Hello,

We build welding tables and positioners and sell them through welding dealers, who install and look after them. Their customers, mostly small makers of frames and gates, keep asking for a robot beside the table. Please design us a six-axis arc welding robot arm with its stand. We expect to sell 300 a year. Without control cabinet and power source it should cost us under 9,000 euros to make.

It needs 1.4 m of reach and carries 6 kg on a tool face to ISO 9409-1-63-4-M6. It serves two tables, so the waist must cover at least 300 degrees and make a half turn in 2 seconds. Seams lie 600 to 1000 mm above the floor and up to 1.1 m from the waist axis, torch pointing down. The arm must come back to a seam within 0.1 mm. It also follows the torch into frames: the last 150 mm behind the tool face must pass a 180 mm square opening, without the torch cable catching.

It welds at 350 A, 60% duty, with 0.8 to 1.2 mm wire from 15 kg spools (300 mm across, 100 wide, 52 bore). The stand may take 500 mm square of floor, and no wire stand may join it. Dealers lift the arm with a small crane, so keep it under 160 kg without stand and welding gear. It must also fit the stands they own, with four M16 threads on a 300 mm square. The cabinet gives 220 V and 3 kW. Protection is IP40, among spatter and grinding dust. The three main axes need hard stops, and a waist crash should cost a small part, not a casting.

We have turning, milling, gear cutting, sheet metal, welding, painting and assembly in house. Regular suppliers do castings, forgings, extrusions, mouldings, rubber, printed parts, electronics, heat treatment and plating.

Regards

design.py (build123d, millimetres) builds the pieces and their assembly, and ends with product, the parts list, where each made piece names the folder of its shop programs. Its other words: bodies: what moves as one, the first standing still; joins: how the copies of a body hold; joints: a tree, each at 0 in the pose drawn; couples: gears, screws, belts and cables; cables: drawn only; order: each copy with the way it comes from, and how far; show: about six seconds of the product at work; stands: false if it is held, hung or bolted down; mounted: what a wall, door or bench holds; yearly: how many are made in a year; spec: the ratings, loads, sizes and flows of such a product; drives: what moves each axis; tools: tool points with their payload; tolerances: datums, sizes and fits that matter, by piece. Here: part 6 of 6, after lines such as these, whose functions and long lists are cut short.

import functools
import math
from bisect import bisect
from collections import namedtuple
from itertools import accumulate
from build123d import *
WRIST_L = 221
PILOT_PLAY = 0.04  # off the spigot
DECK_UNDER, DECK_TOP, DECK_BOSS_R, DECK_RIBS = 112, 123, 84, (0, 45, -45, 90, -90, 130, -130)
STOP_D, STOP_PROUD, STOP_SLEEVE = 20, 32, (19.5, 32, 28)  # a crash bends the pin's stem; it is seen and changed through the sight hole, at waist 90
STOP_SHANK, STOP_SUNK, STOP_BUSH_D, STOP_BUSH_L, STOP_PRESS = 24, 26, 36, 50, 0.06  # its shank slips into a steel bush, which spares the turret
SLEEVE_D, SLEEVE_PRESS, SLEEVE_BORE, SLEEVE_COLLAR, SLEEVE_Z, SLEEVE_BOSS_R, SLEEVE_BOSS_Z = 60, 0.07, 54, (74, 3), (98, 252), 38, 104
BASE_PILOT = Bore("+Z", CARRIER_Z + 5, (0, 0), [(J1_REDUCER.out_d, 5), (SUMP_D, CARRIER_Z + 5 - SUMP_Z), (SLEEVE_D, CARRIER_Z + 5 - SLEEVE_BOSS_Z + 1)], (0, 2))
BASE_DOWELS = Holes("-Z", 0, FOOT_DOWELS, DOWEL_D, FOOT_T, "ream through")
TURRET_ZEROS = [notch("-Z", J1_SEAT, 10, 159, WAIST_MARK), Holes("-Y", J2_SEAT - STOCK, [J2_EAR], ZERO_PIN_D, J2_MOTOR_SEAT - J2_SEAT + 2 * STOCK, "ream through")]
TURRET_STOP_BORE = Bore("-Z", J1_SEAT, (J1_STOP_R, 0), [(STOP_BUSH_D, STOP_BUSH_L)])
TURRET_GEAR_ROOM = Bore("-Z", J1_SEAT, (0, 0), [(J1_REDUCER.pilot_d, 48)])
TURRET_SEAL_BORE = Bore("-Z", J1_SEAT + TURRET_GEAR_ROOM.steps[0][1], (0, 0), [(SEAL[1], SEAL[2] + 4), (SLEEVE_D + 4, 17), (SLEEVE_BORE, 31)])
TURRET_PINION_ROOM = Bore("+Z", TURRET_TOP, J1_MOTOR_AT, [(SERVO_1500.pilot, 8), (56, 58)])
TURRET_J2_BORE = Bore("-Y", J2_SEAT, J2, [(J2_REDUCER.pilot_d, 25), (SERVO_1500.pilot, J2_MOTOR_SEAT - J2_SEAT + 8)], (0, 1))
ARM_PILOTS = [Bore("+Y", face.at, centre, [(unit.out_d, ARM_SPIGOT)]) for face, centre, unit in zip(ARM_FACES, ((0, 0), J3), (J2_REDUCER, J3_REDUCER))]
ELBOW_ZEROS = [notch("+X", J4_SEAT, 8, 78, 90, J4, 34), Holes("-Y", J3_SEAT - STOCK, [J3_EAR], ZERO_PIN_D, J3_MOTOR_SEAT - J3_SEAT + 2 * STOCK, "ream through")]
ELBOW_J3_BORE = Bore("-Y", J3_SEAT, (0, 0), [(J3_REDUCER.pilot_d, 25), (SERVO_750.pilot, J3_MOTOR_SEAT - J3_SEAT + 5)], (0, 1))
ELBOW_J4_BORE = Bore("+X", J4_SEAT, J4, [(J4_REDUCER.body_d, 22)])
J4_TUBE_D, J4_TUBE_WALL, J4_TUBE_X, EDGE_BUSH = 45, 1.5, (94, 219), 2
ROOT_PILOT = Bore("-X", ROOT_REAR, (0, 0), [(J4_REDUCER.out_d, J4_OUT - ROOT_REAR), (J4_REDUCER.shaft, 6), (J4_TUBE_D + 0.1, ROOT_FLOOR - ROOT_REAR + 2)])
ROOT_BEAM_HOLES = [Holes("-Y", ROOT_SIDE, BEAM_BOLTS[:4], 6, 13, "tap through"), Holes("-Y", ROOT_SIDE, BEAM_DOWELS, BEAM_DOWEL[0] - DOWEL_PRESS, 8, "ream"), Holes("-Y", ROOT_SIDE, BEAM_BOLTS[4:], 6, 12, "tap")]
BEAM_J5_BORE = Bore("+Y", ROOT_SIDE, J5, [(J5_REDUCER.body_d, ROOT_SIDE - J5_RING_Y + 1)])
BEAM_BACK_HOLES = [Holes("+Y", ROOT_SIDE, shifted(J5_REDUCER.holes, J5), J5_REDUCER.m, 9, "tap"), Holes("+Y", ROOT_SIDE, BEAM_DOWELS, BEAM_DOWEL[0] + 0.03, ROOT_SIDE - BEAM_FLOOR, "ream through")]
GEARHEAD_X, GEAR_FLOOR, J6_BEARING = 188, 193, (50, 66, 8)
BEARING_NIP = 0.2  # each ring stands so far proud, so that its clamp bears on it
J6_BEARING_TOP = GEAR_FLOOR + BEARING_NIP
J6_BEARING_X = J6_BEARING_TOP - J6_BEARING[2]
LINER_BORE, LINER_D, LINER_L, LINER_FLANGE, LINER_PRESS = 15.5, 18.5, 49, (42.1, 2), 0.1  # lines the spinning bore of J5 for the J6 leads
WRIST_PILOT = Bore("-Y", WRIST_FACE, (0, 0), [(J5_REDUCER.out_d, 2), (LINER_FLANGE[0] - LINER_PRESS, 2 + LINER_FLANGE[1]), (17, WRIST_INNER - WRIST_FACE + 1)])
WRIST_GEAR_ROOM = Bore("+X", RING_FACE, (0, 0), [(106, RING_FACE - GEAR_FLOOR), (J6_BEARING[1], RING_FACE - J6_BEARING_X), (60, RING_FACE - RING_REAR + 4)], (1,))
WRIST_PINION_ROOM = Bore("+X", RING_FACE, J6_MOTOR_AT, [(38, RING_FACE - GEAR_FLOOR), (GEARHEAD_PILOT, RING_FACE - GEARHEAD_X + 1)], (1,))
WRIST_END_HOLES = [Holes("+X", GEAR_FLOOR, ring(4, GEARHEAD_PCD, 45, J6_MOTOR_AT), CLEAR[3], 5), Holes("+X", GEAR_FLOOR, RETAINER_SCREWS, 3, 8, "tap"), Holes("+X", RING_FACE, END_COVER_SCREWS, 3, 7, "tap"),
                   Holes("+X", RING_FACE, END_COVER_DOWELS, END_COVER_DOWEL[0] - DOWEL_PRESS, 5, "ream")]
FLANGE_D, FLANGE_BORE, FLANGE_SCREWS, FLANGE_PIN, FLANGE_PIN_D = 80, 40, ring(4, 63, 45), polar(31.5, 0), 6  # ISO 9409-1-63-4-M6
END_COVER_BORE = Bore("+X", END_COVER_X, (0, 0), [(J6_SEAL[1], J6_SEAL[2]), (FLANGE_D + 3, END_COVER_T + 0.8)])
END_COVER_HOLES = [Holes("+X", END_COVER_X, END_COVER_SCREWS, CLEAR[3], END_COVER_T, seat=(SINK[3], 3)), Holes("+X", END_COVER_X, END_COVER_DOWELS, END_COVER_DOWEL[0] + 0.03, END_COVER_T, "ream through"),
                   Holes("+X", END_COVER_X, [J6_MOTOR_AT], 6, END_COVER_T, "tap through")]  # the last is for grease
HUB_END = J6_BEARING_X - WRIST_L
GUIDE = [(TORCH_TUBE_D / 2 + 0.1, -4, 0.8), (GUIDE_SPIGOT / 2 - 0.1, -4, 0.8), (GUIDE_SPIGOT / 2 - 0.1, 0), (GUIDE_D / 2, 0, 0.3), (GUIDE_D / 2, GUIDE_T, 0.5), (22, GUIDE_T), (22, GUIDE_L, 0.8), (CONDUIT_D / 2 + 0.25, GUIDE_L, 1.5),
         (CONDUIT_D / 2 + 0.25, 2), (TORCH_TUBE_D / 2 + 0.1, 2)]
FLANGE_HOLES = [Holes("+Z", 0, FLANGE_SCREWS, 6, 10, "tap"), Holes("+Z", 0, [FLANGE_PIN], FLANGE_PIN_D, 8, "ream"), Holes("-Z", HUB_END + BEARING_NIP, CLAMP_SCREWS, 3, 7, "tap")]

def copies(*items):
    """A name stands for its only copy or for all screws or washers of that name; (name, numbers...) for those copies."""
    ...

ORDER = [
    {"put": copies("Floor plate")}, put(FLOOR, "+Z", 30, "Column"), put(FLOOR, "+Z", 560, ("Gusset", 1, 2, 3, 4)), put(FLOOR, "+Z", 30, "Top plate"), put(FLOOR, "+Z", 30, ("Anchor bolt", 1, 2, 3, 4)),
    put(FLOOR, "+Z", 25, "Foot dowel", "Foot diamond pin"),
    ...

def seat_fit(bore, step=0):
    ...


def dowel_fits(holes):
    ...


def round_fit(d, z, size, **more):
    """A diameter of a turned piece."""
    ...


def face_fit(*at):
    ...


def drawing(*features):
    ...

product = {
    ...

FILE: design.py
    "tolerances": {"Base": drawing(seat_fit(BASE_PILOT), seat_fit(BASE_PILOT, 2), *dowel_fits(BASE_DOWELS)),
                   "Cable sleeve": drawing(round_fit(SLEEVE_D + SLEEVE_PRESS, DECK_UNDER, "js6", ra=1.6), round_fit(SLEEVE_D, TURRET_SEAL_BORE.at, "h9", position=0.05, ra=0.8)),
                   "Stop bush": drawing(round_fit(STOP_BUSH_D + STOP_PRESS, -STOP_SUNK, "js6", ra=1.6), round_fit(STOP_SHANK, -5, "H8")),
                   "Stop pin": drawing(*(round_fit(STOP_SHANK - PILOT_PLAY, z, "h8") for z in (-5, 5 - STOP_SUNK)), round_fit(STOP_D, STOP_PROUD / 2, "h11")),
                   "J4 cable tube": drawing(round_fit(J4_TUBE_D, 110, "h11")), "Cable guide": drawing(round_fit(2 * GUIDE[0][0], 0, "H9")),
                   "Turret": drawing(*map(seat_fit, (TURRET_GEAR_ROOM, TURRET_SEAL_BORE, TURRET_PINION_ROOM, TURRET_J2_BORE, TURRET_STOP_BORE)), *dowel_fits(TURRET_ZEROS[1])),
                   "Lower arm": drawing(*map(seat_fit, ARM_PILOTS)), "Elbow housing": drawing(seat_fit(ELBOW_J3_BORE), seat_fit(ELBOW_J4_BORE), *dowel_fits(ELBOW_ZEROS[1])),
                   "Forearm root": drawing(seat_fit(ROOT_PILOT), {**seat_fit(ROOT_PILOT, 2), "size": "H9"}, *dowel_fits(ROOT_BEAM_HOLES[1])), "Forearm beam": drawing(seat_fit(BEAM_J5_BORE), *dowel_fits(BEAM_BACK_HOLES[1])),
                   "J5 liner": drawing(round_fit(LINER_FLANGE[0], 1, "js10")),
                   "Wrist body": drawing(seat_fit(WRIST_PILOT), {**seat_fit(WRIST_PILOT, 1), "size": "H8"}, *({**seat_fit(bore, 1), "position": 0.03} for bore in (WRIST_GEAR_ROOM, WRIST_PINION_ROOM)), face_fit(J6_BEARING_X, 0, 31.5), face_fit(GEAR_FLOOR, 0, 48),
                                         *dowel_fits(WRIST_END_HOLES[3])),
                   "Tool flange": drawing(round_fit(J6_BEARING[0], HUB_END + 4, "h5", ra=0.8), round_fit(FLANGE_D, -8, "h8", position=0.03, ra=0.4), round_fit(FLANGE_BORE, -4, "H7", position=0.03),
                                          *dowel_fits(FLANGE_HOLES[1]), face_fit(26, 0, J6_BEARING_TOP - WRIST_L), face_fit(0, 22, HUB_END + BEARING_NIP)),
                   "J6 end cover": drawing(seat_fit(END_COVER_BORE), *dowel_fits(END_COVER_HOLES[1]))},
    "order": ORDER,
    "show": [{"move": {"waist": 22, "shoulder": 4, "elbow": -6, "roll": 18, "twist": -40}, "seconds": 1.6, "steady": True},
             {"move": {"waist": 30, "shoulder": -30, "elbow": -12, "roll": 0, "bend": -30, "twist": 0}, "seconds": 0.8},
             {"move": {"waist": 170, "shoulder": -20, "elbow": -10, "roll": 50, "bend": -10, "twist": 150}, "seconds": 1.3},
             {"move": {"waist": 160, "shoulder": 18, "elbow": -8, "roll": 25, "bend": 12, "twist": 90}, "seconds": 1},
             {"move": {"waist": 0, "shoulder": 0, "elbow": 0, "roll": 0, "bend": 0, "twist": 0}, "seconds": 1.4}],
    "spec": {"grams": 256000,
             "volts": 220, "watts": 3000, "ip": 40, "mates": [["Base-1", "holes 300"], ["Tool flange-1", "PCD 63"]]},
    "stands": False,
    "mounted": copies("Floor plate", ("Anchor bolt", 1, 2, 3, 4)),
}
